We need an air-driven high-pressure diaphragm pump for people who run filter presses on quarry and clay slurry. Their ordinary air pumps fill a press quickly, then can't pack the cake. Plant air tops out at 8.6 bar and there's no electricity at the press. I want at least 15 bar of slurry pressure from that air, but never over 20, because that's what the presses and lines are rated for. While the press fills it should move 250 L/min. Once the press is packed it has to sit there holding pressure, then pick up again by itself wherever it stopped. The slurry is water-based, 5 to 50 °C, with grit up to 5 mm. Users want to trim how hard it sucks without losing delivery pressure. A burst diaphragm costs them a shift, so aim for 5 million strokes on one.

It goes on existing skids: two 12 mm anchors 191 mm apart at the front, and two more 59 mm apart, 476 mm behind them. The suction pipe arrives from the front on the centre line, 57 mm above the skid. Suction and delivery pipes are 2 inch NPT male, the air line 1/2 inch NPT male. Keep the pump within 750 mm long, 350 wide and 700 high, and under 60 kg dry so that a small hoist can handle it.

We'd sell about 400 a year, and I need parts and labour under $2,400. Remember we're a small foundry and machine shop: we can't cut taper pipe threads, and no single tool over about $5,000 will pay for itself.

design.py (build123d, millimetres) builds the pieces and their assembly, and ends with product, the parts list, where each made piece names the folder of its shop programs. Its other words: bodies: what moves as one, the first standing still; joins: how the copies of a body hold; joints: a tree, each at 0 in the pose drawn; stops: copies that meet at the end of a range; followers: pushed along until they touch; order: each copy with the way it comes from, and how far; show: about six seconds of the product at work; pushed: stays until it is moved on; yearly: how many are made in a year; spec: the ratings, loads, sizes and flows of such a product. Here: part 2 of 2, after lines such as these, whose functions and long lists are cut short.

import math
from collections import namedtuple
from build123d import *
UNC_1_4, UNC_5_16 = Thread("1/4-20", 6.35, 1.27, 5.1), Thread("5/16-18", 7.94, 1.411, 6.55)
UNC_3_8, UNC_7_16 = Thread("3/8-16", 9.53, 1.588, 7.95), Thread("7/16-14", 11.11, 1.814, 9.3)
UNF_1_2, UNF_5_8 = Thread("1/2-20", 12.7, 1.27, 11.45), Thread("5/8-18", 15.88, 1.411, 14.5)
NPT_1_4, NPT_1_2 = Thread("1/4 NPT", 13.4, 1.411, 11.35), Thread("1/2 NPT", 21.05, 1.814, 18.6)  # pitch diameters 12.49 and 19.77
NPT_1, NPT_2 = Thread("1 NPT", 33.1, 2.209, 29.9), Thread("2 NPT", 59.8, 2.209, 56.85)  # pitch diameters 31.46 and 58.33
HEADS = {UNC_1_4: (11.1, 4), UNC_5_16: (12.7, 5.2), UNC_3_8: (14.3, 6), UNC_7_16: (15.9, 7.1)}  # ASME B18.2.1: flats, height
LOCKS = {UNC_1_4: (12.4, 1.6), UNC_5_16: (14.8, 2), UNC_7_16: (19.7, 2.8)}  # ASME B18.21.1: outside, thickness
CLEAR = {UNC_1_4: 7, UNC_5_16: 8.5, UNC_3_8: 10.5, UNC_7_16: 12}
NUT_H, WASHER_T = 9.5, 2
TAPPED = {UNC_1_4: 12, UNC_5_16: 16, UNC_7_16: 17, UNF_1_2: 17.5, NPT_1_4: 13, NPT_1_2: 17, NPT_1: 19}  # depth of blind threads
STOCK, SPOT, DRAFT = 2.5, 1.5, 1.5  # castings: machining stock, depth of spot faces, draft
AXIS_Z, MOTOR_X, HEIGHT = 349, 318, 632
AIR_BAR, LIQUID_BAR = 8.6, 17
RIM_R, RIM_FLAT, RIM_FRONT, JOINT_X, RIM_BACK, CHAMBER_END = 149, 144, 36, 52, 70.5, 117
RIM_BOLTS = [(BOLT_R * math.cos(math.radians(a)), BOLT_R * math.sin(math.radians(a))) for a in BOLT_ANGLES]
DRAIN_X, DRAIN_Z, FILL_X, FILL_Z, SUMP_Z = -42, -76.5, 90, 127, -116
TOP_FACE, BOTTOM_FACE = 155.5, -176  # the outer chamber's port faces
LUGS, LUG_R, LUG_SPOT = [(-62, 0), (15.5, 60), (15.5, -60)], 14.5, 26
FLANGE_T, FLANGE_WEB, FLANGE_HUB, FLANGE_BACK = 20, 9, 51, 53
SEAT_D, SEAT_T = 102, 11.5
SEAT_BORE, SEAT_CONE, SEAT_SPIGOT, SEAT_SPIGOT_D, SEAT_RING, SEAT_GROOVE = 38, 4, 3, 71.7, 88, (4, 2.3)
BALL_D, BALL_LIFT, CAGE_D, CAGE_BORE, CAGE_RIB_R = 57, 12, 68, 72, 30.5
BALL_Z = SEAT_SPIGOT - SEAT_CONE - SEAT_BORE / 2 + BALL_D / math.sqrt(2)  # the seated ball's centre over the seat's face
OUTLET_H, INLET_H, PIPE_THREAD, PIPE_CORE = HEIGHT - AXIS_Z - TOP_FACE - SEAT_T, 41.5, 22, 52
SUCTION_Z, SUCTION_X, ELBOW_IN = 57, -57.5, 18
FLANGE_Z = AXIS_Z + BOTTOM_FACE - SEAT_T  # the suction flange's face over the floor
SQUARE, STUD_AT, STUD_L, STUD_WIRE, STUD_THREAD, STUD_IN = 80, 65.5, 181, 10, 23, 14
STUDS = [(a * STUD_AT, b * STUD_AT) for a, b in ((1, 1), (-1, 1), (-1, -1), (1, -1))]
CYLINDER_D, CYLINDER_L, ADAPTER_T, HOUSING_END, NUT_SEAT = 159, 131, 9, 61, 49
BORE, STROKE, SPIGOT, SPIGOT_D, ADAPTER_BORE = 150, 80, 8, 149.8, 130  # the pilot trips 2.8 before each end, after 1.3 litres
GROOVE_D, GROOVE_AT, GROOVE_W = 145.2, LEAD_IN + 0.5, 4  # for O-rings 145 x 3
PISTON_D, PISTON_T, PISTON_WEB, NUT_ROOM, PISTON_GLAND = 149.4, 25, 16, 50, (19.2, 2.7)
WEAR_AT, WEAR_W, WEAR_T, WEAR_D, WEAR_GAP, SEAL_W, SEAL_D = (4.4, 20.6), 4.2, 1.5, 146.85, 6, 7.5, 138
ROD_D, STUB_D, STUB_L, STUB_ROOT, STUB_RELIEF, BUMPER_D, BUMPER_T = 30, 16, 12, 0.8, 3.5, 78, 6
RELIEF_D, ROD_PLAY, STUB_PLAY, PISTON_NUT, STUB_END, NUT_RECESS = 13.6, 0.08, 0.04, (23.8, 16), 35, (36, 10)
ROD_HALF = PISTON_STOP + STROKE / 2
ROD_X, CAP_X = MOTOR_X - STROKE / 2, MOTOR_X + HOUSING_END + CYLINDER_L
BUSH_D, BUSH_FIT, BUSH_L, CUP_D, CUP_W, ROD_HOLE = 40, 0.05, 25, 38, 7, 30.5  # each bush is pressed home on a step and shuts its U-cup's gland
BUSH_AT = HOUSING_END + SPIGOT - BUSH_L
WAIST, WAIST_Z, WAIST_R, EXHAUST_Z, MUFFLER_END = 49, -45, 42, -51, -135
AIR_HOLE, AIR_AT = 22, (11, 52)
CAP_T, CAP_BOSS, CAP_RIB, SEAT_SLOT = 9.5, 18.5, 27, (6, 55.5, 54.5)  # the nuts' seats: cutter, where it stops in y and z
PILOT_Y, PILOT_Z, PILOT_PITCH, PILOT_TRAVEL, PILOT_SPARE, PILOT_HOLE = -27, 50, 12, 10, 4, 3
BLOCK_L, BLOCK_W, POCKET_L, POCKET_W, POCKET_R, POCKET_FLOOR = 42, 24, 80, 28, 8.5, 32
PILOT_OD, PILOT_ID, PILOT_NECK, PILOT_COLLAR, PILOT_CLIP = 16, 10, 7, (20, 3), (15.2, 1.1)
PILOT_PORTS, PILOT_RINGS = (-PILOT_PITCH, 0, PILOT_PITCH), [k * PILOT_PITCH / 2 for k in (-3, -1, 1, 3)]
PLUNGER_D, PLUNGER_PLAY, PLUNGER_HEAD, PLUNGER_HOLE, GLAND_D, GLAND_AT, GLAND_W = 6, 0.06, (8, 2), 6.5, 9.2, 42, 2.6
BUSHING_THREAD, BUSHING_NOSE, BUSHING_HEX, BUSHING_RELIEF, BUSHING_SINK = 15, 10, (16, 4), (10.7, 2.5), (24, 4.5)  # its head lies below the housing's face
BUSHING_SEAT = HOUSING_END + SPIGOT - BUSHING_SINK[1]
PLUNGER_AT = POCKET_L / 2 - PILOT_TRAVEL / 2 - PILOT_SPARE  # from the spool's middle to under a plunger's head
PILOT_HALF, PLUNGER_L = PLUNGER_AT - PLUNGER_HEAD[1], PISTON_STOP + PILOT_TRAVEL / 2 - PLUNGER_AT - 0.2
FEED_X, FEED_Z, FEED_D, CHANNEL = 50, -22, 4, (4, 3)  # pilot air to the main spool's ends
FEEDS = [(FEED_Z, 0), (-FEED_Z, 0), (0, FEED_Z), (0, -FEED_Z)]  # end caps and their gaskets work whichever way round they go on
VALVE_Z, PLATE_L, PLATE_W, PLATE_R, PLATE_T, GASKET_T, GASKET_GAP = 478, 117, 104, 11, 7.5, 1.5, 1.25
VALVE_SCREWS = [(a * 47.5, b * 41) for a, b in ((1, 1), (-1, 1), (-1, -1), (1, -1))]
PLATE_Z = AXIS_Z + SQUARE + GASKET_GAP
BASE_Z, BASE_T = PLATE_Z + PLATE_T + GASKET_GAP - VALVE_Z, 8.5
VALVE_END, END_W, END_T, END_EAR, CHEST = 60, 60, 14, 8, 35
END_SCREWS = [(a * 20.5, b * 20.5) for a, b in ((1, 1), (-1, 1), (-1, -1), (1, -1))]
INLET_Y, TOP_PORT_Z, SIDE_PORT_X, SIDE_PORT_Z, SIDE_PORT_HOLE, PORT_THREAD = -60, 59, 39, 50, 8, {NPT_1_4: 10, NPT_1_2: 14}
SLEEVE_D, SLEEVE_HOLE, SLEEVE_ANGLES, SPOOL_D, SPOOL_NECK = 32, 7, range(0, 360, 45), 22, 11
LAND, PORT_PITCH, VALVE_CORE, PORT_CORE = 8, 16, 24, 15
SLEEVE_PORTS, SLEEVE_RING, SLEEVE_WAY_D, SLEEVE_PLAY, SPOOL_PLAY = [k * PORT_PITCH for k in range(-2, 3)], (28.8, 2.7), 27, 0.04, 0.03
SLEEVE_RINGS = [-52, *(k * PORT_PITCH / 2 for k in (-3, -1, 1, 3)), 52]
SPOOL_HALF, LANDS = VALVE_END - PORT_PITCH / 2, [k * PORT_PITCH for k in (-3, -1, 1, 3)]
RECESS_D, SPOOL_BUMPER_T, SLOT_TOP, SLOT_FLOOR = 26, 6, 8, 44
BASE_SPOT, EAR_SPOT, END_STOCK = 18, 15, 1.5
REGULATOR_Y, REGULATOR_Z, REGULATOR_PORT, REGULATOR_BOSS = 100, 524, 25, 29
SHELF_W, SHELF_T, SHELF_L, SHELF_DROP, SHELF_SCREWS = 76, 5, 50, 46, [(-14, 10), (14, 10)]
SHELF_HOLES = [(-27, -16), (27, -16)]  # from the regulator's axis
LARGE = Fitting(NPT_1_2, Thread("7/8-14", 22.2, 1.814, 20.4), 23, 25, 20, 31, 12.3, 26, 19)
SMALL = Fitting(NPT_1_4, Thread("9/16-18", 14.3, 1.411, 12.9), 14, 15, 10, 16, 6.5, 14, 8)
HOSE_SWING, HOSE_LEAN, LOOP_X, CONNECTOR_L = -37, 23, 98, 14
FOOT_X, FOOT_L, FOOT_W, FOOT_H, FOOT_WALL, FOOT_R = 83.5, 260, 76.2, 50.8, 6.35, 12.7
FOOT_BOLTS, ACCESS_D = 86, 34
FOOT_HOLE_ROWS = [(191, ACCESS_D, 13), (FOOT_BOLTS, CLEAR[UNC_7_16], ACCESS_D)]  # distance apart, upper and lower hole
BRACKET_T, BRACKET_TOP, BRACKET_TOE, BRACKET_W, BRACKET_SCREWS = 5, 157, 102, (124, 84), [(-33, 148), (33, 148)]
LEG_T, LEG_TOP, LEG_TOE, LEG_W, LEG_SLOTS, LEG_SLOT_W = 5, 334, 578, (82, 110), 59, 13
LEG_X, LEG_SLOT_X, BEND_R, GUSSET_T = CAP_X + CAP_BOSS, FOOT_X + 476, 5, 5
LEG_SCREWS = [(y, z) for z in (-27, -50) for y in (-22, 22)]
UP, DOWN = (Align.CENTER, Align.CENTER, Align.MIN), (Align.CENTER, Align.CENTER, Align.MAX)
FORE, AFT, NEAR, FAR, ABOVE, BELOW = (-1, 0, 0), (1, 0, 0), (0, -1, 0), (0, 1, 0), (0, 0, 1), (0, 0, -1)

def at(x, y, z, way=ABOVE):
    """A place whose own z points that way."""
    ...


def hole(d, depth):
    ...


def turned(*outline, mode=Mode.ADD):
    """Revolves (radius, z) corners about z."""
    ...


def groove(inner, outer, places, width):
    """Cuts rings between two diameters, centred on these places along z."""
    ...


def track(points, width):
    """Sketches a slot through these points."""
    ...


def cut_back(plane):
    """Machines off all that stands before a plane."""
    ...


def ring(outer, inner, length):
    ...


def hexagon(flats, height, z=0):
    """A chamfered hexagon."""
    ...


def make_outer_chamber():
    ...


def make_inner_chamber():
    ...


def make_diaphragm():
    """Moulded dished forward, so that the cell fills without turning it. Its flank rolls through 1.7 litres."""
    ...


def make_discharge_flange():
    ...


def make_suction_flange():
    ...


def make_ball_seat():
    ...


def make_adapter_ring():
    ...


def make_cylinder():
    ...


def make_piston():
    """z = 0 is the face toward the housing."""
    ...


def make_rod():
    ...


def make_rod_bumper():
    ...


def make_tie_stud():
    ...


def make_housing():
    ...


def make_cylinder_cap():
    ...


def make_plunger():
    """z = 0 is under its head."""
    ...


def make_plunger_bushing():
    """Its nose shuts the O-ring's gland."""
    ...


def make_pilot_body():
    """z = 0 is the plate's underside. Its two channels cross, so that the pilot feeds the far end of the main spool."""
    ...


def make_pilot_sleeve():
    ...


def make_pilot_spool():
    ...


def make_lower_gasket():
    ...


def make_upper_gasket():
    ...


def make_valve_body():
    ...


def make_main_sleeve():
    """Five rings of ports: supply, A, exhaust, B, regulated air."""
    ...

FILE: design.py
def make_main_spool():
    """"""
    with BuildPart() as spool:
        Cylinder((SPOOL_D - SPOOL_PLAY) / 2, 2 * SPOOL_HALF)
        chamfer(spool.edges().filter_by(GeomType.CIRCLE), 0.5)
        groove(SPOOL_NECK, SPOOL_D, [(a + b) / 2 for a, b in zip(LANDS, LANDS[1:])], 2 * PORT_PITCH - LAND)
    return spool.part


def end_cap_casting():
    """z = 0 is the gasket's face, y is up."""
    with BuildPart() as casting:
        with BuildSketch(Plane.XY.offset(-END_STOCK)):
            RectangleRounded(END_W + 0.6, END_W + 0.6, 9.5)
        extrude(amount=END_T + END_STOCK, taper=2)
        fillet(casting.edges().group_by(Axis.Z)[-1], 1.5)
        with BuildSketch(Plane.XY.offset(END_T)):
            with Locations(*[(x * 1.5, y * 1.5) for x, y in END_SCREWS]):
                RectangleRounded(39, 39, 8.5)
        extrude(amount=END_EAR + SPOT - END_T, taper=8, mode=Mode.SUBTRACT)
    return casting.part


def make_end_cap():
    with BuildPart() as cap:
        add(end_cap_casting())
        cut_back(at(0, 0, 0, BELOW))
        with Locations(at(0, 0, 0, BELOW)):
            hole(RECESS_D, SPOOL_BUMPER_T - GASKET_GAP)
        with BuildSketch():  # lets the pilot air in
            for feed in FEEDS:
                track([(0, 0), feed], CHANNEL[0])
        extrude(amount=CHANNEL[1], mode=Mode.SUBTRACT)
        with Locations(*[(x, y, END_T) for x, y in END_SCREWS]):
            hole(EAR_SPOT, END_T - END_EAR)
            hole(CLEAR[UNC_1_4], END_T)
    return cap.part


def make_cap_gasket():
    with BuildPart() as gasket:
        with BuildSketch():
            RectangleRounded(END_W, END_W, 9.5)
            Circle(RECESS_D / 2 + 0.5, mode=Mode.SUBTRACT)
            with Locations(*END_SCREWS):
                Circle(CLEAR[UNC_1_4] / 2, mode=Mode.SUBTRACT)
            with Locations(*FEEDS):
                Circle(FEED_D / 2 + 0.5, mode=Mode.SUBTRACT)
        extrude(amount=GASKET_T)
    return gasket.part


def make_spool_bumper():
    """A cross, so that pilot air reaches the spool's end between its arms."""
    with BuildPart() as bumper:
        with BuildSketch() as cross:
            for angle in (45, 135):
                SlotOverall(RECESS_D + 0.5, 8, rotation=angle)
            fillet(cross.vertices().sort_by_distance((0, 0, 0))[:4], 2)
        extrude(amount=SPOOL_BUMPER_T)
    return bumper.part


# ---- Steelwork

def angle_plate(t, height, toe, widths, radius=BEND_R):
    """An upright plate on x = 0 whose foot is bent toward +x; widths at the foot and at the top."""
    with BuildPart() as plate:
        with BuildSketch(Plane.XZ) as side:
            Polygon((0, 0), (toe, 0), (toe, t), (t, t), (t, height), (0, height), align=None)
            fillet(side.vertices().sort_by_distance((t, t, 0))[0], radius)
            fillet(side.vertices().sort_by_distance((0, 0, 0))[0], radius + t)
        extrude(amount=max(widths), both=True)
        with BuildSketch(Plane.YZ) as front:
            low, top = widths[0] / 2, widths[1] / 2
            Polygon((-low, 0), (low, 0), (low, radius + t), (top, height), (-top, height), (-low, radius + t), align=None)
            fillet(front.vertices().group_by(Axis.Y)[-1], 6)
        extrude(amount=toe, mode=Mode.INTERSECT)
    return plate.part


def gusset(height, toe, top):
    """Stands in the corner of an angle plate, clear of its bend."""
    with BuildPart() as plate:
        with BuildSketch(Plane.XZ):
            Polygon((BEND_R + 1, 0), (toe, 0), (toe, 4), (top, height), (0, height), (0, BEND_R + 1), align=None)
        extrude(amount=GUSSET_T / 2, both=True)
    return plate.part


def make_front_bracket():
    with BuildPart() as bracket:
        add(angle_plate(BRACKET_T, BRACKET_TOP - FOOT_H, BRACKET_TOE - FLANGE_BACK, BRACKET_W))
        with Locations(*[at(BRACKET_T, y, z - FOOT_H, AFT) for y, z in BRACKET_SCREWS]):
            hole(CLEAR[UNC_5_16], BRACKET_T)
        with Locations(*[(FOOT_X - FLANGE_BACK, s * FOOT_BOLTS / 2, BRACKET_T) for s in (1, -1)]):
            hole(CLEAR[UNC_7_16], BRACKET_T)
    return bracket.part


def make_front_gusset():
    return gusset(BRACKET_TOP - FOOT_H - BRACKET_T - 4, BRACKET_TOE - FLANGE_BACK - BRACKET_T - 2, 5)


def make_rear_leg():
    with BuildPart() as leg:
        add(angle_plate(LEG_T, LEG_TOP, LEG_TOE - LEG_X, LEG_W))
        with Locations(*[at(LEG_T, y, AXIS_Z + z, AFT) for y, z in LEG_SCREWS]):
            hole(CLEAR[UNC_5_16], LEG_T)
        with BuildSketch():
            with Locations(*[(LEG_SLOT_X - LEG_X, s * LEG_SLOTS) for s in (1, -1)]):
                SlotCenterToCenter(LEG_SLOTS, LEG_SLOT_W, rotation=90)
        extrude(amount=LEG_T, mode=Mode.SUBTRACT)
    return leg.part


def make_leg_gusset():
    return gusset(LEG_TOP - LEG_T - 6, LEG_TOE - LEG_X - LEG_T - 1, 15)


def make_foot():
    """3 x 2 x 1/4 inch tube; each bolt hole has a spanner hole opposite."""
    with BuildPart() as foot:
        with BuildSketch(Plane.XZ):
            RectangleRounded(FOOT_W, FOOT_H, FOOT_R)
            RectangleRounded(FOOT_W - 2 * FOOT_WALL, FOOT_H - 2 * FOOT_WALL, FOOT_R - FOOT_WALL, mode=Mode.SUBTRACT)
        extrude(amount=FOOT_L / 2, both=True)
        for pitch, top, bottom in FOOT_HOLE_ROWS:
            with Locations((0, pitch / 2), (0, -pitch / 2)):
                Cylinder(top / 2, FOOT_H, align=UP, mode=Mode.SUBTRACT)
                hole(bottom, FOOT_H)
    return foot.part


def make_regulator_bracket():
    """A shelf on z = 0 with a notch for the regulator's bonnet; its other leg lies on x = 0."""
    axis = REGULATOR_Y - PLATE_W / 2
    with BuildPart() as bracket:
        add(angle_plate(SHELF_T, SHELF_DROP, SHELF_L, (SHELF_W, SHELF_W), SHELF_T))
        with Locations((axis, 0, SHELF_T)):
            hole(47, SHELF_T)
            with Locations(*[(y, x) for x, y in SHELF_HOLES]):
                hole(CLEAR[UNC_1_4], SHELF_T)
        with Locations(*[at(SHELF_T, x, REGULATOR_Z - VALVE_Z - z, AFT) for x, z in SHELF_SCREWS]):
            hole(CLEAR[UNC_1_4], SHELF_T)
    return bracket.part


# ---- Bought parts

def make_screw(thread, length):
    with BuildPart() as screw:
        Cylinder(thread.d / 2, length, align=DOWN)
        chamfer(screw.edges().sort_by(Axis.Z)[0], 0.6)
        add(hexagon(*HEADS[thread]))
    return screw.part


def make_nut(thread, flats, height):
    with BuildPart() as nut:
        add(hexagon(flats, height))
        Hole(thread.d / 2)
    return nut.part


def make_lock_washer(thread):
    outside, t = LOCKS[thread]
    with BuildPart() as washer:
        add(ring(outside, thread.d + 0.3, t))
        with Locations(Location((outside / 2, 0, t / 2), (30, 0, 0))):
            Box(outside / 2, 0.5, 4 * t, mode=Mode.SUBTRACT)
    return washer.part


def make_o_ring(bore, cord):
    with BuildPart() as o_ring:
        Torus((bore + cord) / 2, cord / 2)
    return o_ring.part


def make_check_ball():
    with BuildPart() as ball:
        Sphere(BALL_D / 2)
    return ball.part


def make_wear_ring():
    with BuildPart() as wear_ring:
        add(ring(WEAR_D + 2 * WEAR_T, WEAR_D, WEAR_W - 0.2))
        with Locations((BORE / 2, 0)):
            Box(10, WEAR_GAP, 20, mode=Mode.SUBTRACT)
    return wear_ring.part

def make_piston_seal():
    """Double-acting, as it is before the bore squeezes it."""
    w, r = SEAL_W / 2 - 0.2, SEAL_D / 2
    with BuildPart() as seal:
        turned((r - 0.2, -w), (r + 3, -w), (r + 3, -2), (BORE / 2 - 0.3, -2), (BORE / 2 + 0.6, -0.8), (BORE / 2 + 0.6, 0.8), (BORE / 2 - 0.3, 2), (r + 3, 2), (r + 3, w), (r - 0.2, w))
    return seal.part


def make_u_cup():
    r, outer, h = ROD_D / 2, CUP_D / 2, CUP_W - 1
    with BuildPart() as cup:
        turned((r + 0.1, 0), (outer, 0), (outer, h / 2), (outer + 0.4, h - 0.8), (outer - 0.2, h), (outer - 1.2, h), ((r + outer) / 2, h / 2), (r + 1.2, h), (r + 0.2, h), (r - 0.4, h - 0.8), (r + 0.1, h / 2))
    return cup.part


def make_rod_bush():
    with BuildPart() as bush:
        add(ring(BUSH_D + BUSH_FIT, ROD_D, BUSH_L))
        chamfer(bush.edges().filter_by(GeomType.CIRCLE), 0.4)
    return bush.part


def make_circlip():
    r = PILOT_CLIP[0] / 2
    with BuildPart() as clip:
        with BuildSketch():
            with Locations((0, 0.4)):
                Circle(r + 1.8)
            with Locations((0, -r - 1.2)):
                RectangleRounded(10, 4.4, 1)
            Circle(r, mode=Mode.SUBTRACT)
            with Locations((0, -r)):
                Rectangle(3.3, 10, mode=Mode.SUBTRACT)
        extrude(amount=1)
    return clip.part


def make_plug(thread, length, square, height):
    with BuildPart() as plug:
        Cylinder(thread.d / 2, length + 2, align=DOWN)
        chamfer(plug.edges().filter_by(GeomType.CIRCLE), 0.8)
        Box(square, square, height, align=UP)
    return plug.part.moved(Pos(0, 0, 2))


def make_street_elbow():
    """Its corner is the origin; the male end points up and the mouth toward -x."""
    bend, top = 35, FLANGE_Z - INLET_H + ELBOW_IN - SUCTION_Z
    with BuildPart() as elbow:
        with BuildLine(Plane.XZ) as path:
            Line((SUCTION_X, 0), (-bend, 0))
            JernArc((-bend, 0), (1, 0), bend, 90)
        with BuildSketch(Plane.YZ.offset(SUCTION_X)):
            Circle(33)
            Circle(25, mode=Mode.SUBTRACT)
        sweep(path=path.line)
        turned((25, bend), (33, bend), (31.5, top - 25), (NPT_2.d / 2, top - 24), (NPT_2.d / 2, top - 1), (NPT_2.d / 2 - 1, top), (25, top))
        with Locations(at(SUCTION_X, 0, 0, FORE)):
            turned((30, 0), (37, 0), (38, -1), (38, -10.5), (37, -11.5), (30, -11.5))
            hole(NPT_2.d, 20)
    return elbow.part


def make_muffler():
    length = EXHAUST_Z - MUFFLER_END
    with BuildPart() as muffler:
        turned((13, 14), (NPT_1.d / 2, 14), (NPT_1.d / 2, -6), (17.5, -6), (17.5, 1.5 - length), (16, -length), (0, -length), (0, 3 - length), (13, 3 - length))
        add(hexagon(33, 10, -16))
        hole(26, 20)
        with Locations(*[Rot(0, 0, a) * at(0, 0, 12 + 7.5 * k - length, AFT) for k in range(7) for a in range(0, 180, 30)]):
            Cylinder(1.3, 40, mode=Mode.SUBTRACT)
    return muffler.part


def make_regulator():
    """z = 0 is the underside of its flange; air passes along x."""
    with BuildPart() as regulator:
        turned((0, 56), (15, 56), (16, 55), (16, 49), (16.3, 49), (17.5, 15), (24, 15), (24, 14), (30, 13), (30, 12), (35, 11), (35, 10), (38, 8.5), (38, 4.5), (37, 4), (38, 3.5), (38, 0),
               (22.5, 0), (19, -56), (16, -61), (8, -63), (8, -72), (0, -72))
        with Locations(at(0, 0, REGULATOR_PORT, AFT)):
            Cylinder(10, 2 * REGULATOR_BOSS - 2)
        for way in (FORE, AFT):
            with Locations(at(way[0] * REGULATOR_BOSS, 0, REGULATOR_PORT, way)):
                turned((0, 0), (10.5, 0), (12, -1.5), (12, -7), (0, -7))
        with Locations(at(0, -12, REGULATOR_PORT, NEAR)):  # blind gauge port
            turned((0, 0), (10, 0), (10, 13), (8.5, 14.5), (7, 14.5), (7, 22), (6, 22), (6, 10), (0, 10))
        with Locations((0, 0, 8)):
            Box(2 * REGULATOR_BOSS - 2, 8, 8, align=UP)
            Box(8, 60, 8, align=UP)
        with Locations(at(REGULATOR_BOSS, 0, REGULATOR_PORT, AFT), at(-REGULATOR_BOSS, 0, REGULATOR_PORT, FORE)):
            hole(NPT_1_4.d, 13)
            hole(SMALL.bore, REGULATOR_BOSS)
        with Locations(*[at(x, y, 0, BELOW) for x, y in SHELF_HOLES]):
            hole(UNC_1_4.d, 10)
        with Locations(at(0, 0, -72, BELOW)):
            hole(UNC_3_8.d, 45)
    return regulator.part


def make_regulator_screw():
    with BuildPart() as screw:
        Cylinder(UNC_3_8.d / 2, 55, align=UP)
        with Locations(at(0, 0, 5, FAR)):
            Cylinder(3, 70)
    return screw.part


def make_hose_elbow(size):
    """z = 0 is the port's face; the flare points along x."""
    w, stub = size.body, PORT_THREAD[size.port]
    with BuildPart() as elbow:
        with BuildSketch(Plane.XZ) as side:
            Polygon((-w / 2, 3), (w / 2, 3), (w / 2, size.rise - w / 2), (size.reach - 1, size.rise - w / 2), (size.reach - 1, size.rise + w / 2), (-w / 2, size.rise + w / 2), align=None)
            fillet(side.vertices().group_by(Axis.X)[0].sort_by(Axis.Y)[-1], w / 3)
        extrude(amount=w / 2, both=True)
        fillet([e for e in elbow.edges() if abs(e.center().Y) > w / 2 - 0.1 and (e.center().X < -1 or e.center().Z > size.rise + 1) and e.center().Z > 4], w / 6)
        with Locations((0, 0, 3)):
            Cylinder(size.port.d / 2, stub + 3, align=DOWN)
        with Locations(at(size.reach - 1, 0, size.rise, AFT)):
            Cylinder(size.flare.d / 2, size.nut / 2 + 1, align=UP)
        with Locations((0, 0, size.rise + size.bore / 2)):
            hole(size.bore, 60)
        with Locations(at(0, 0, size.rise, AFT)):
            Cylinder(size.bore / 2 - 0.1, 60, align=UP, mode=Mode.SUBTRACT)
    return elbow.part


def make_connector():
    with BuildPart() as connector:
        Cylinder(NPT_1_4.d / 2, PORT_THREAD[NPT_1_4], align=DOWN)
        Cylinder(NPT_1_4.d / 2, 3, align=UP)
        add(hexagon(17, 7, 3))
        Cylinder(SMALL.flare.d / 2, CONNECTOR_L + SMALL.nut / 2, align=UP)
        Hole(SMALL.bore / 2)
    return connector.part


def make_hose_end(size):
    """A swivel nut, collar and push-lock tail, on which the hose's braid draws tight under pressure; z = 0 is the nut's rim."""
    n, r, tail, step = size.nut, size.flare.d / 2, 0.52 * size.hose_bore, size.hose / 6 + 3.5
    barbs = [corner for k in (1, 2, 3) for corner in ((tail, n + k * step), (tail + 0.8, n + k * step), (tail, n + (k + 0.7) * step))]
    with BuildPart() as end:
        turned((r, 0), (r + 1.2, 0), (r + 1.2, 0.7 * n), (tail + 1.5, 0.75 * n), (tail + 1.5, n - 3), (size.hose / 2 + 1.5, n - 3), (size.hose / 2 + 1.5, n), (tail, n),
               *barbs, (size.bore / 2, barbs[-1][1]), (size.bore / 2, n / 2), (r, n / 2))
        add(hexagon(2 * r + 3.2, n / 4, n / 4))
        Cylinder(r, n / 2, align=UP, mode=Mode.SUBTRACT)
    return end.part


def hose(size, path):
    with BuildPart() as part:
        with BuildSketch(Plane(path @ 0, z_dir=path % 0)):
            Circle(size.hose / 2)
            Circle(size.hose_bore / 2, mode=Mode.SUBTRACT)
        sweep(path=path)
    return part.part


TOP_ELBOW = Location((MOTOR_X, 0, VALVE_Z + TOP_PORT_Z), (0, 0, HOSE_SWING))
REAR_ELBOW = at(LEG_X, 0, AXIS_Z, AFT) * Rot(0, 0, 90 + HOSE_LEAN)
SIDE_ELBOWS = [Location((MOTOR_X + s * SIDE_PORT_X, 0, VALVE_Z + SIDE_PORT_Z), (0, 0, 90 - 90 * s)) for s in (-1, 1)]
CONNECTORS = [at(MOTOR_X + way[0] * REGULATOR_BOSS, REGULATOR_Y, REGULATOR_Z + REGULATOR_PORT, way) for way in (FORE, AFT)]
LOOP = Vector(0, REGULATOR_Y, REGULATOR_Z + REGULATOR_PORT - VALVE_Z - SIDE_PORT_Z - SMALL.rise)  # across a small hose


def flare(elbow, size, out=0):
    return elbow * at(size.reach + out, 0, size.rise, AFT)


def make_large_hose():
    a, b, c, d = [Plane(flare(e, LARGE, out)) for e, out in ((TOP_ELBOW, LARGE.nut), (TOP_ELBOW, 115), (REAR_ELBOW, 110), (REAR_ELBOW, LARGE.nut))]
    with BuildLine() as path:
        Line(a.origin, b.origin)
        Bezier(b.origin, b.origin + b.z_dir * 68, c.origin + c.z_dir * 62, c.origin)
        Line(c.origin, d.origin)
    return hose(LARGE, path.wire())


def make_small_hose():
    with BuildLine() as path:
        Line((SIDE_PORT_X + SMALL.reach + SMALL.nut, 0), (LOOP_X, 0))
        JernArc((LOOP_X, 0), (1, 0), LOOP.length / 2, 180)
        Line((LOOP_X, LOOP.length), (REGULATOR_BOSS + CONNECTOR_L + SMALL.nut, LOOP.length))
    return hose(SMALL, path.wire())


if __name__ == "__main__":
    def axial(x, way=AFT, y=0, z=0):
        """A place on the cylinders' axis, or beside it."""
        return at(x, y, AXIS_Z + z, way)

    def ends(x, y=0, z=0, middle=MOTOR_X):
        """A place before and behind the housing, each facing outward."""
        return [axial(middle + way[0] * x, way, y, z) for way in (FORE, AFT)]

    def copies(piece, places, lift=0):
        return [place * Pos(0, 0, lift) * piece for place in places]

    seats = [at(0, 0, FLANGE_Z), at(0, 0, AXIS_Z + TOP_FACE)]
    outlet, inlet = at(0, 0, AXIS_Z + TOP_FACE + SEAT_T), at(0, 0, FLANGE_Z, BELOW)
    lugs = [flange * Pos(x, y, FLANGE_T) for flange in (inlet, outlet) for x, y in LUGS]
    adapter = CHAMBER_END + ADAPTER_T / 2
    spigots = [*ends(ADAPTER_T / 2, middle=adapter), *ends(HOUSING_END), axial(CAP_X, FORE)]
    pistons = ends(ROD_HALF, middle=ROD_X)
    nuts = [*[axial(RIM_BACK, AFT, y, z) for y, z in RIM_BOLTS], *[axial(MOTOR_X - way[0] * NUT_SEAT, way, y, z) for way in (AFT, FORE) for y, z in STUDS],
            *[at(FOOT_X, s * FOOT_BOLTS / 2, FOOT_H + BRACKET_T) for s in (1, -1)]]
    brackets = [*[at(FLANGE_BACK + BRACKET_T, y, z, AFT) for y, z in BRACKET_SCREWS], *[axial(LEG_X + LEG_T, AFT, y, z) for y, z in LEG_SCREWS]]
    pilot = axial(MOTOR_X, AFT, PILOT_Y, PILOT_Z)
    valve = at(MOTOR_X, 0, VALVE_Z, AFT)
    caps = ends(VALVE_END, z=VALVE_Z - AXIS_Z)
    regulator = at(MOTOR_X, REGULATOR_Y, REGULATOR_Z)
    shelf = [*[at(MOTOR_X + x, PLATE_W / 2 + SHELF_T, VALVE_Z + z, FAR) for x, z in SHELF_SCREWS], *[regulator * at(x, y, -SHELF_T, BELOW) for x, y in SHELF_HOLES]]
    loops = [Plane((MOTOR_X, 0, VALVE_Z + SIDE_PORT_Z + SMALL.rise), way, Vector(way).cross(LOOP)).location for way in (FORE, AFT)]
    squeeze = (GASKET_GAP - GASKET_T) / 2

    assembly = Compound(children=[
        at(MOTOR_X, 0, AXIS_Z) * make_housing(),  # Housing-1
        at(0, 0, AXIS_Z) * make_outer_chamber(),  # Outer chamber-1
        at(0, 0, AXIS_Z) * make_inner_chamber(),  # Inner chamber-1
        axial(JOINT_X) * make_diaphragm(),  # Diaphragm-1
        inlet * make_suction_flange(),  # Suction flange-1
        outlet * make_discharge_flange(),  # Discharge flange-1
        *copies(make_ball_seat(), seats),  # Ball seat
        *copies(make_check_ball(), seats, SEAT_T + BALL_Z),  # Check ball
        *copies(make_o_ring(SEAT_RING - 3, 3), [s * Pos(0, 0, z) for s in seats for z in (SEAT_GROOVE[1] / 2, SEAT_T - SEAT_GROOVE[1] / 2)]),  # Seat O-ring
        at(0, 0, SUCTION_Z) * make_street_elbow(),  # Street elbow-1
        *copies(ring(25.4, 11, WASHER_T), lugs),  # Flat washer
        *copies(make_screw(UNC_3_8, 57.2), lugs, WASHER_T),  # Flange screw
        *copies(make_screw(UNC_7_16, 50.8), [axial(RIM_FRONT, FORE, y, z) for y, z in RIM_BOLTS]),  # Chamber bolt
        *copies(make_plug(NPT_1_4, 9, 9.5, 7), [axial(DRAIN_X, FORE, z=DRAIN_Z), axial(FILL_X, BELOW, z=SUMP_Z)]),  # Drain plug
        axial(FILL_X, ABOVE, z=FILL_Z) * make_plug(NPT_1, 15, 20.6, 14),  # Fill plug-1
        axial(adapter) * make_adapter_ring(),  # Adapter ring-1
        *copies(make_cylinder(), ends(HOUSING_END)),  # Cylinder
        axial(CAP_X) * make_cylinder_cap(),  # Cylinder cap-1
        *copies(make_o_ring(145, 3), spigots, GROOVE_AT + GROOVE_W / 2),  # Cylinder O-ring
        *copies(make_tie_stud(), [axial(MOTOR_X + way[0] * (MOTOR_X - CHAMBER_END + STUD_IN - STUD_L), way, y, z) for way in (FORE, AFT) for y, z in STUDS]),  # Tie stud
        *copies(make_lock_washer(UNC_7_16), nuts),  # Large lock washer
        *copies(make_nut(UNC_7_16, 17.5, NUT_H), nuts, LOCKS[UNC_7_16][1]),  # Nut
        axial(ROD_X) * make_rod(),  # Rod-1
        *copies(make_piston(), pistons),  # Piston
        *copies(make_piston_seal(), pistons, PISTON_T / 2),  # Piston seal
        *copies(make_wear_ring(), [p * Location((0, 0, z), (0, 0, 90 * s)) for p in pistons for z, s in zip(WEAR_AT, (1, -1))], 0.1 - WEAR_W / 2),  # Wear ring
        *copies(make_o_ring(15.5, 2), pistons, PISTON_GLAND[1] - 1.1),  # Rod O-ring
        *copies(make_nut(UNF_5_8, *PISTON_NUT), pistons, PISTON_WEB),  # Piston nut
        *copies(make_rod_bumper(), pistons, -BUMPER_T),  # Rod bumper
        *copies(make_rod_bush(), ends(BUSH_AT)),  # Rod bush
        *copies(make_u_cup(), ends(BUSH_AT - CUP_W)),  # U-cup
        *copies(make_plunger(), ends(PLUNGER_AT, PILOT_Y, PILOT_Z, MOTOR_X - PILOT_TRAVEL / 2)),  # Plunger
        *copies(make_o_ring(5.5, 2), ends(GLAND_AT + GLAND_W / 2, PILOT_Y, PILOT_Z)),  # Plunger O-ring
        *copies(make_plunger_bushing(), ends(BUSHING_SEAT, PILOT_Y, PILOT_Z)),  # Plunger bushing
        at(MOTOR_X, 0, AXIS_Z + SQUARE + squeeze) * make_lower_gasket(),  # Lower gasket-1
        at(MOTOR_X, 0, PLATE_Z) * make_pilot_body(),  # Pilot body-1
        pilot * make_pilot_sleeve(),  # Pilot sleeve-1
        *copies(make_o_ring(13.5, 1.5), [pilot * Pos(0, 0, z) for z in PILOT_RINGS]),  # Pilot sleeve O-ring
        pilot * Pos(0, 0, -BLOCK_L / 2 - 1.05) * make_circlip(),  # Circlip-1
        pilot * Pos(0, 0, -PILOT_TRAVEL / 2) * make_pilot_spool(),  # Pilot spool-1
        *copies(make_o_ring(6.5, 2), [pilot * Pos(0, 0, s * PILOT_PITCH) for s in (-1, 1)], -PILOT_TRAVEL / 2),  # Pilot spool O-ring
        at(MOTOR_X, 0, PLATE_Z + PLATE_T + squeeze) * make_upper_gasket(),  # Upper gasket-1
        at(MOTOR_X, 0, VALVE_Z) * make_valve_body(),  # Valve body-1
        *copies(make_screw(UNC_5_16, 31.8), [at(MOTOR_X + x, y, VALVE_Z + BASE_Z + BASE_T) for x, y in VALVE_SCREWS]),  # Valve screw
        valve * make_main_sleeve(),  # Main sleeve-1
        *copies(make_o_ring(28.5, 2), [valve * Pos(0, 0, z) for z in SLEEVE_RINGS]),  # Main sleeve O-ring
        valve * Pos(0, 0, -PORT_PITCH / 2) * make_main_spool(),  # Main spool-1
        *copies(make_cap_gasket(), caps, squeeze),  # Cap gasket
        *copies(make_spool_bumper(), caps),  # Spool bumper
        *copies(make_end_cap(), caps, GASKET_GAP),  # End cap
        *copies(make_screw(UNC_1_4, 19), [cap * Pos(x, y) for cap in caps for x, y in END_SCREWS], GASKET_GAP + END_EAR),  # Cap screw
        axial(MOTOR_X, ABOVE, z=EXHAUST_Z) * make_muffler(),  # Muffler-1
        Plane((MOTOR_X, PLATE_W / 2, REGULATOR_Z), FAR, BELOW) * make_regulator_bracket(),  # Regulator bracket-1
        *copies(make_lock_washer(UNC_1_4), shelf),  # Small lock washer
        *copies(make_screw(UNC_1_4, 15.9), shelf, LOCKS[UNC_1_4][1]),  # Regulator screw
        regulator * make_regulator(),  # Regulator-1
        regulator * Pos(0, 0, -107) * make_regulator_screw(),  # Regulator handle-1
        *copies(make_connector(), CONNECTORS),  # Connector
        *copies(make_hose_elbow(SMALL), SIDE_ELBOWS),  # Small elbow
        *copies(make_hose_end(SMALL), [*[flare(e, SMALL) for e in SIDE_ELBOWS], *[c * Pos(0, 0, CONNECTOR_L) for c in CONNECTORS]]),  # Small hose end
        *copies(make_small_hose(), loops),  # Small hose
        *copies(make_hose_elbow(LARGE), [TOP_ELBOW, REAR_ELBOW]),  # Large elbow
        *copies(make_hose_end(LARGE), [flare(e, LARGE) for e in (TOP_ELBOW, REAR_ELBOW)]),  # Large hose end
        make_large_hose(),  # Large hose-1
        at(FOOT_X, 0, FOOT_H / 2) * make_foot(),  # Foot-1
        at(FLANGE_BACK, 0, FOOT_H) * make_front_bracket(),  # Front bracket-1

        at(FLANGE_BACK + BRACKET_T, 0, FOOT_H + BRACKET_T) * make_front_gusset(),  # Front gusset-1
        *copies(make_screw(UNC_7_16, 25.4), [at(FOOT_X, s * FOOT_BOLTS / 2, FOOT_H - FOOT_WALL, BELOW) for s in (1, -1)]),  # Foot bolt
        at(LEG_X, 0, 0) * make_rear_leg(),  # Rear leg-1
        at(LEG_X + LEG_T, 0, LEG_T) * make_leg_gusset(),  # Leg gusset-1
        *copies(make_lock_washer(UNC_5_16), brackets),  # Lock washer
        *copies(make_screw(UNC_5_16, 19), brackets, LOCKS[UNC_5_16][1]),  # Bracket screw
    ])


def made(folder, material, finish, *threads, **more):
    return {"folder": folder, "material": material, "finish": finish, **({"threads": list(threads)} if threads else {}), **more}


def bought(name, material, finish, *threads, **more):
    return {"bought": name, "material": material, "finish": finish, **({"threads": list(threads)} if threads else {}), **more}


def male(thread, start, end, place=Location()):
    return {"male": True, "d": thread.d, "pitch": thread.pitch, "from": (place * Pos(0, 0, start)).position, "to": (place * Pos(0, 0, end)).position}


def female(thread, start, end, place=Location()):
    return {**male(thread, start, end, place), "male": False}


def screw(thread, inches, length):
    return bought(f"hex cap screw {thread.name} x {inches}, grade 5", "zinc steel", "zinc steel", male(thread, 0, -length))


def lock_washer(thread):
    return bought(f"spring lock washer for {thread.name}", "zinc steel", "zinc steel")


def o_ring(size):
    return {"bought": f"ORING {size}", "material": "rubber NBR", "finish": "black rubber"}


def each(piece, *numbers):
    """The copies from the first number to the last."""
    return [f"{piece}-{k}" for k in range(numbers[0], numbers[-1] + 1)]


def put(copies, way, travel, **more):
    return {"put": [copies] if isinstance(copies, str) else copies, "from": way, "travel": travel, **more}


def group(name, *steps):
    return {"group": name, "steps": list(steps)}


def slide(name, way, travel, point, **more):
    return {"name": name, "type": "slide", "on": "frame", "moves": name, "at": point, "axis": way, "range": [0, travel], **more}


PAINT, RUBBER, STEEL, NITRILE = "#b9bec4 paint", "black rubber", "mild steel S235", "rubber NBR"
PILOT_AT, BOTH = (MOTOR_X, PILOT_Y, AXIS_Z + PILOT_Z), ((1, FORE), (2, AFT))

product = {
    "name": "Air-driven 2:1 high-pressure diaphragm pump",
    "yearly": 400,
    "pieces": {
        # The aluminium castings are heat treated to T6 before they are machined
        "Housing": made("housing", "aluminium A356", PAINT, *[female(UNF_1_2, 0, -TAPPED[UNF_1_2], at(way[0] * BUSHING_SEAT, PILOT_Y, PILOT_Z, way)) for way in (FORE, AFT)]),
        "Outer chamber": made("outer_chamber", "cast iron", PAINT),
        "Inner chamber": made("inner_chamber", "ductile iron", PAINT, *[female(UNC_7_16, 0, -TAPPED[UNC_7_16], at(CHAMBER_END, y, z, AFT)) for y, z in STUDS]),
        "Diaphragm": made("diaphragm", NITRILE, RUBBER),  # it has the same pressure on both sides, and so no fabric ply
        "Suction flange": made("suction_flange", "cast iron", PAINT),
        "Discharge flange": made("discharge_flange", "cast iron", PAINT),
        "Ball seat": made("ball_seat", "stainless steel 316", "stainless steel"),
        "Adapter ring": made("adapter_ring", STEEL, "nickel"),
        "Cylinder": made("cylinder", "structural steel S355", "nickel"),
        "Cylinder cap": made("cylinder_cap", "cast iron", PAINT, *[female(UNC_7_16, 0, CAP_BOSS, Pos(y, z)) for y, z in STUDS]),
        "Tie stud": made("tie_stud", "steel C45", "zinc steel", male(UNC_7_16, 0, STUD_THREAD), male(UNC_7_16, STUD_L - STUD_THREAD, STUD_L)),
        "Rod": made("rod", "stainless steel 420", "stainless steel", *[male(UNF_5_8, s * (ROD_HALF + STUB_L + STUB_RELIEF), s * (ROD_HALF + STUB_END)) for s in (1, -1)]),  # 416
        "Piston": made("piston", "aluminium 6061-T6", "aluminium"),
        "Rod bumper": made("rod_bumper", NITRILE, RUBBER),  # 90 Shore A: full thrust squeezes it by 2, and pistons and pilot have room for 4
        "Plunger": made("plunger", "stainless steel 303", "stainless steel"),
        "Plunger bushing": made("plunger_bushing", "brass C360", "brass", male(UNF_1_2, -BUSHING_RELIEF[1], -BUSHING_THREAD)),
        "Lower gasket": made("lower_gasket", NITRILE, RUBBER),  # a conductive compound
        "Pilot body": made("pilot_body", "HDPE", "black plastic"),  # a conductive grade
        "Pilot sleeve": made("pilot_sleeve", "brass C360", "brass"),
        "Pilot spool": made("pilot_spool", "stainless steel 303", "stainless steel"),
        "Upper gasket": made("upper_gasket", NITRILE, RUBBER),
        "Valve body": made("valve_body", "aluminium A356", PAINT),
        "Main sleeve": made("main_sleeve", "stainless steel 420", "stainless steel"),
        "Main spool": made("main_spool", "stainless steel 420", "stainless steel"),
        "Cap gasket": made("cap_gasket", NITRILE, RUBBER),
        "Spool bumper": made("spool_bumper", NITRILE, RUBBER),
        "End cap": made("end_cap", "aluminium A356", PAINT),
        "Regulator bracket": made("regulator_bracket", STEEL, PAINT),
        "Foot": made("foot", STEEL, PAINT),
        "Front bracket": made("front_bracket", STEEL, PAINT),
        "Front gusset": made("front_gusset", STEEL, PAINT),
        "Rear leg": made("rear_leg", STEEL, PAINT),
        "Leg gusset": made("leg_gusset", STEEL, PAINT),
        "Flange screw": screw(UNC_3_8, "2 1/4", 57.2),
        "Chamber bolt": screw(UNC_7_16, "2", 50.8),
        "Foot bolt": screw(UNC_7_16, "1", 25.4),
        "Valve screw": screw(UNC_5_16, "1 1/4", 31.8),
        "Bracket screw": screw(UNC_5_16, "3/4", 19),
        "Cap screw": screw(UNC_1_4, "3/4", 19),
        "Regulator screw": screw(UNC_1_4, "5/8", 15.9),
        "Nut": bought("hex nut 7/16-14, grade 5", "zinc steel", "zinc steel", female(UNC_7_16, 0, NUT_H)),
        "Piston nut": bought("all-metal self-locking nut 5/8-18, stainless, waxed", "stainless steel 304", "stainless steel", female(UNF_5_8, 0, PISTON_NUT[1])),
        "Flat washer": bought("flat washer 3/8 USS", "zinc steel", "zinc steel"),
        "Large lock washer": lock_washer(UNC_7_16),
        "Lock washer": lock_washer(UNC_5_16),
        "Small lock washer": lock_washer(UNC_1_4),
        "Circlip": bought("shaft circlip DIN 471 16 x 1, groove 15.2 x 1.1", "spring steel", "blackened steel", flexible=True),
        "Seat O-ring": o_ring("85x3"),
        "Cylinder O-ring": o_ring("145x3"),
        "Rod O-ring": o_ring("15.5x2"),
        "Plunger O-ring": o_ring("5.5x2"),
        "Pilot sleeve O-ring": o_ring("13.5x1.5"),
        "Pilot spool O-ring": o_ring("6.5x2"),
        "Main sleeve O-ring": o_ring("28.5x2"),
        "Check ball": bought("solid nitrile check ball 2 1/4 inch", NITRILE, RUBBER),
        "Piston seal": bought("double-acting piston T-seal 150 x 138 x 7, nitrile", NITRILE, RUBBER),
        "Wear ring": bought("split piston wear ring 150 x 1.5 x 4, glass-filled nylon", "PA6-GF30", "white plastic", flexible=True),
        "U-cup": bought("rod seal 30 x 38 x 6, nitrile u-cup", NITRILE, RUBBER),
        "Rod bush": bought("sintered bronze bush 30 x 40 x 25", "sintered bronze", "bronze"),  # pressed in on a shouldered sizing mandrel, which leaves its bore H7
        "Street elbow": bought("90 degree street elbow 2 NPT, malleable iron", "ductile iron", PAINT, female(NPT_2, 0, -20, at(SUCTION_X, 0, 0, FORE)),
                               male(NPT_2, ELBOW_IN - 24, ELBOW_IN, at(0, 0, FLANGE_Z - INLET_H - SUCTION_Z))),
        "Drain plug": bought("square-head pipe plug 1/4 NPT", "zinc steel", "zinc steel", male(NPT_1_4, 2, -9)),
        "Fill plug": bought("square-head pipe plug 1 NPT", "zinc steel", "zinc steel", male(NPT_1, 2, -15)),
        "Muffler": bought("exhaust muffler 1 NPT", "aluminium", "aluminium", male(NPT_1, 14, -6)),
        "Regulator": bought("air regulator 1/4 NPT, 0 to 8.6 bar, T-handle", "zinc", "zinc", female(UNC_3_8, -72, -37),
                            *[female(NPT_1_4, 0, -13, at(way[0] * REGULATOR_BOSS, 0, REGULATOR_PORT, way)) for way in (FORE, AFT)], *[female(UNC_1_4, 0, 10, Pos(x, y)) for x, y in SHELF_HOLES], grams=600),
        "Regulator handle": bought("air regulator 1/4 NPT, 0 to 8.6 bar, T-handle", "zinc steel", "zinc steel", male(UNC_3_8, 10, 55)),
        "Connector": bought(f"male connector 1/4 NPT x {SMALL.flare.name} flare", "brass", "brass", male(NPT_1_4, 3, -PORT_THREAD[NPT_1_4]), male(SMALL.flare, CONNECTOR_L, CONNECTOR_L + SMALL.nut / 2)),
        **{f"{name} elbow": bought(f"male elbow {size.port.name} x {size.flare.name} flare", "brass", "brass", male(size.port, 3, -PORT_THREAD[size.port]), male(size.flare, 0, size.nut / 2, flare(Location(), size)))
           for name, size in (("Small", SMALL), ("Large", LARGE))},
        **{f"{name} hose end": bought(f"push-lock hose end for hose {size.hose_bore}, swivel nut {size.flare.name}", "brass", "brass", female(size.flare, 0, size.nut / 2)) for name, size in (("Small", SMALL), ("Large", LARGE))},
        "Small hose": bought("self-gripping push-lock air hose 8 x 14 (5/16 inch), 20 bar", NITRILE, RUBBER, flexible=True),
        "Large hose": bought("self-gripping push-lock air hose 19 x 26 (3/4 inch), 20 bar", NITRILE, RUBBER, flexible=True),
    },
    "bodies": {
        "frame": ["Housing-1"],
        "pistons": ["Rod-1", *each("Piston", 1, 2), *each("Piston seal", 1, 2), *each("Wear ring", 1, 4), *each("Rod O-ring", 1, 2), *each("Piston nut", 1, 2), *each("Rod bumper", 1, 2)],
        "pilot": ["Pilot spool-1", *each("Pilot spool O-ring", 1, 2), *each("Plunger", 1, 2)],  # the plungers are loose and only push the spool's ends
        "spool": ["Main spool-1"],
        "suction ball": ["Check ball-1"],
        "discharge ball": ["Check ball-2"],
        "regulator": ["Regulator handle-1"],
    },
    "joins": [  # besides these, pipe threads take sealant, and studs, plunger bushings and screws without a lock washer take thread locker
        *[[seal, seat, "press"] for seal in each("Main sleeve O-ring", 1, 6) for seat in ("Main sleeve-1", "Valve body-1")],  # the sleeve is pressed in on its O-rings
        *[[f"{piece}-{k}", seat, "press"] for k in (1, 2) for piece, seat in (("Rod bush", "Housing-1"), ("Rod bumper", "Rod-1"), ("Spool bumper", f"End cap-{k}"))],
        *[[f"Small hose-{1 + k % 2}", f"Small hose end-{k + 1}", "press"] for k in range(4)],
        *[["Large hose-1", end, "press"] for end in each("Large hose end", 1, 2)],
        ["Front gusset-1", "Front bracket-1", "weld"],  # MIG fillets
        ["Leg gusset-1", "Rear leg-1", "weld"],
    ],
    "joints": [
        slide("pistons", AFT, STROKE, (ROD_X, 0, AXIS_Z), holds_by="load"),
        slide("pilot", AFT, PILOT_TRAVEL, PILOT_AT, range=[-PILOT_SPARE, PILOT_TRAVEL + PILOT_SPARE]),  # once it has tripped, the air on the struck plunger carries it on into the spare travel and holds it there
        slide("spool", AFT, PORT_PITCH, (MOTOR_X, 0, VALVE_Z), holds_by="load"),
        slide("suction ball", ABOVE, BALL_LIFT, (0, 0, AXIS_Z + BOTTOM_FACE + BALL_Z), holds_by="load"),
        slide("discharge ball", ABOVE, BALL_LIFT, (0, 0, AXIS_Z + TOP_FACE + SEAT_T + BALL_Z), holds_by="load"),
        {"name": "regulator", "type": "screw", "on": "frame", "moves": "regulator", "at": (MOTOR_X, REGULATOR_Y, REGULATOR_Z), "axis": ABOVE, "pitch": UNC_3_8.pitch, "range": [-720, 2160]},
    ],
    "stops": [{"joint": joint, "at": travel, "between": pair} for joint, travel, *pair in (
        ("pistons", 0, "Rod bumper-2", "Housing-1"), ("pistons", STROKE, "Rod bumper-1", "Housing-1"),
        ("spool", 0, "Main spool-1", "Spool bumper-1"), ("spool", PORT_PITCH, "Main spool-1", "Spool bumper-2"),
        ("suction ball", 0, "Check ball-1", "Ball seat-1"), ("suction ball", BALL_LIFT, "Check ball-1", "Outer chamber-1"),
        ("discharge ball", 0, "Check ball-2", "Ball seat-2"), ("discharge ball", BALL_LIFT, "Check ball-2", "Discharge flange-1"))],
    "followers": [{"joint": "pilot", "between": [f"Plunger-{k}", f"Piston-{k}"], "pushed": True} for k in (1, 2)],
    "order": [
        put("Housing-1", ABOVE, 200),
        *[put(f"{piece}-{k}", way, 60) for k, way in BOTH for piece in ("U-cup", "Rod bush", "Plunger O-ring", "Plunger bushing")],
        {"put": ["Plunger-1"], "path": [[PLUNGER_L, 0, 0], [0, 0, 60]]},
        {"put": ["Plunger-2"], "path": [[PILOT_TRAVEL - PLUNGER_L, 0, 0], [0, 0, 60]]},
        put("Rod-1", FORE, 220),
        # The piston nuts take 56.5 N m, against a key in the rod's socket, and the nuts of the tie studs 28.2 N m
        *[step for k, way in BOTH for step in (
            put(f"Rod bumper-{k}", way, 50), put(f"Rod O-ring-{k}", way, 40),
            group(f"piston {k}", put(f"Piston-{k}", way, 40), put([f"Piston seal-{k}", *each("Wear ring", 2 * k - 1, 2 * k)], way, 40)),
            put(f"@piston {k}", way, 50), put(f"Piston nut-{k}", way, 30), put(f"Cylinder O-ring-{k + 2}", way, 140), put(f"Cylinder-{k}", way, 150))],
        group("cell", put("Inner chamber-1", AFT, 100), put("Cylinder O-ring-1", AFT, 30), put("Adapter ring-1", AFT, 30), put("Cylinder O-ring-2", AFT, 30), put(each("Tie stud", 1, 4), AFT, 40)),
        put("@cell", FORE, 200),
        group("cap", put("Cylinder cap-1", FORE, 40), put("Cylinder O-ring-5", FORE, 20), put(each("Tie stud", 5, 8), FORE, 40)),
        put("@cap", AFT, 200),
        *[put(each(piece, first, first + 3), way, 20) for first, way in ((9, AFT), (13, FORE)) for piece in ("Large lock washer", "Nut")],
        put("Drain plug-2", BELOW, 80),
        put("Diaphragm-1", FORE, 50),
        put("Outer chamber-1", FORE, 50),
        put(["Drain plug-1", *each("Chamber bolt", 1, 8)], FORE, 130),
        *[put(each(piece, 1, 8), AFT, 20) for piece in ("Large lock washer", "Nut")],
        *[put(copies, BELOW, 70) for copies in ("Check ball-1", "Seat O-ring-2", "Ball seat-1", "Seat O-ring-1", "Suction flange-1", each("Flat washer", 1, 3), each("Flange screw", 1, 3), "Street elbow-1")],
        *[put(copies, ABOVE, 120) for copies in ("Seat O-ring-3", "Ball seat-2", "Seat O-ring-4", "Check ball-2", "Discharge flange-1", each("Flat washer", 4, 6), each("Flange screw", 4, 6))],
        group("pilot spool", put("Pilot spool-1", AFT, 70), put("Pilot spool O-ring-1", FORE, 30), put("Pilot spool O-ring-2", AFT, 30)),
        group("pilot sleeve", put("Pilot sleeve-1", AFT, 50), put(each("Pilot sleeve O-ring", 1, 4), FORE, 50)),
        group("pilot valve", put("Pilot body-1", ABOVE, 50), put("@pilot sleeve", AFT, 90), put("Circlip-1", FORE, 50), put("@pilot spool", FORE, 100)),
        group("main sleeve", put("Main sleeve-1", AFT, 130), put(each("Main sleeve O-ring", 1, 6), FORE, 130)),
        *[group(f"end cap {k}", put(f"End cap-{k}", way, 20), put(f"Spool bumper-{k}", (-way[0], 0, 0), 20)) for k, way in BOTH],
        group("main valve", put("Valve body-1", ABOVE, 100), put("@main sleeve", AFT, 130), put("Main spool-1", AFT, 130),
              *[put(copies, way, 30) for k, way in BOTH for copies in (f"Cap gasket-{k}", f"@end cap {k}", each("Cap screw", 4 * k - 3, 4 * k))]),
        *[put(copies, ABOVE, 110) for copies in ("Lower gasket-1", "@pilot valve", "Upper gasket-1", "@main valve", each("Valve screw", 1, 4))],  # 10 N m, done up again after the test run
        put("Muffler-1", BELOW, 40),
        group("front bracket", put("Front bracket-1", ABOVE, 20), put("Front gusset-1", AFT, 50)),
        group("foot", put("Foot-1", ABOVE, 60), put("@front bracket", ABOVE, 20), put(each("Foot bolt", 1, 2), BELOW, 80), put(each("Large lock washer", 17, 18), ABOVE, 20), put(each("Nut", 17, 18), ABOVE, 20)),
        put("Large elbow-2", AFT, 30),  # ahead of the leg, which would keep it from turning
        group("leg", put("Rear leg-1", ABOVE, 20), put("Leg gusset-1", AFT, 50)),
        *[put(copies, AFT, 40) for copies in ("@foot", "@leg", each("Lock washer", 1, 6), each("Bracket screw", 1, 6))],
        *[put(copies, FAR, 90) for copies in ("Regulator bracket-1", each("Small lock washer", 1, 2), each("Regulator screw", 1, 2), ["Regulator-1", "Regulator handle-1"])],
        *[put(each(piece, 3, 4), BELOW, 20) for piece in ("Small lock washer", "Regulator screw")],
        put("Fill plug-1", ABOVE, 40),  # after glycol to the brim (2.7 litres), poured while a 0.7 bar line on the rear elbow holds the pistons forward
        # Each hose is pushed over its two barbed ends on the bench, and then their swivel nuts are done up
        put(each("Small elbow", 1, 2), ABOVE, 30),
        *[put(copies, way, 50) for k, way in BOTH for copies in (f"Connector-{k}", [f"Small hose end-{k}", f"Small hose end-{k + 2}"], f"Small hose-{k}")],
        put("Large elbow-1", ABOVE, 30),
        *[put(f"Large hose end-{k}", Plane(flare(elbow, LARGE)).z_dir, 30) for k, elbow in ((1, TOP_ELBOW), (2, REAR_ELBOW))],
        put("Large hose-1", ABOVE, 60),
    ],
    "show": [
        {"move": {"suction ball": BALL_LIFT}, "seconds": 0.3},
        {"move": {"pistons": STROKE - PILOT_TRAVEL}, "seconds": 0.9},
        {"move": {"pistons": STROKE}, "seconds": 1.1, "steady": True},
        {"move": {"spool": PORT_PITCH, "suction ball": 0, "discharge ball": BALL_LIFT}, "seconds": 0.4},
        {"move": {"pistons": PILOT_TRAVEL}, "seconds": 0.9},
        {"move": {"pistons": 0}, "seconds": 1.1, "steady": True},
        {"move": {"spool": 0, "discharge ball": 0}, "seconds": 0.4},
        {"move": {"regulator": 720}, "seconds": 1},
    ],
    "spec": {
        "size": [655, 298, HEIGHT],
        "mates": [["Street elbow-1", "2 NPT"], ["Discharge flange-1", "2 NPT"], ["Valve body-1", "1/2 NPT"]],
        "loads": [*[{"in": copy, "bar": LIQUID_BAR} for copy in ("Outer chamber-1", "Inner chamber-1", "Discharge flange-1", "Cylinder-1")],
                  *[{"in": copy, "bar": AIR_BAR} for copy in ("Cylinder-2", "Valve body-1")]],
        "flows": [
            {"of": "water", "bar": LIQUID_BAR, "in": (SUCTION_X + 5, 0, SUCTION_Z), "out": (0, 0, HEIGHT - 5), "bore": 6.5,
             "open": {"suction ball": BALL_LIFT, "discharge ball": BALL_LIFT}, "shut": {"suction ball": 0, "discharge ball": 0}},
            {"of": "air", "bar": AIR_BAR, "in": (MOTOR_X, INLET_Y + 5, VALVE_Z), "out": (CAP_X, 0, AXIS_Z), "open": {"spool": PORT_PITCH}, "shut": {"spool": 0}},
            {"of": "air", "bar": AIR_BAR, "in": (MOTOR_X, INLET_Y + 5, VALVE_Z), "out": (MOTOR_X + HOUSING_END, AIR_AT[0], AXIS_Z + AIR_AT[1]), "open": {"spool": 0}, "shut": {"spool": PORT_PITCH}},
        ],
    },
}
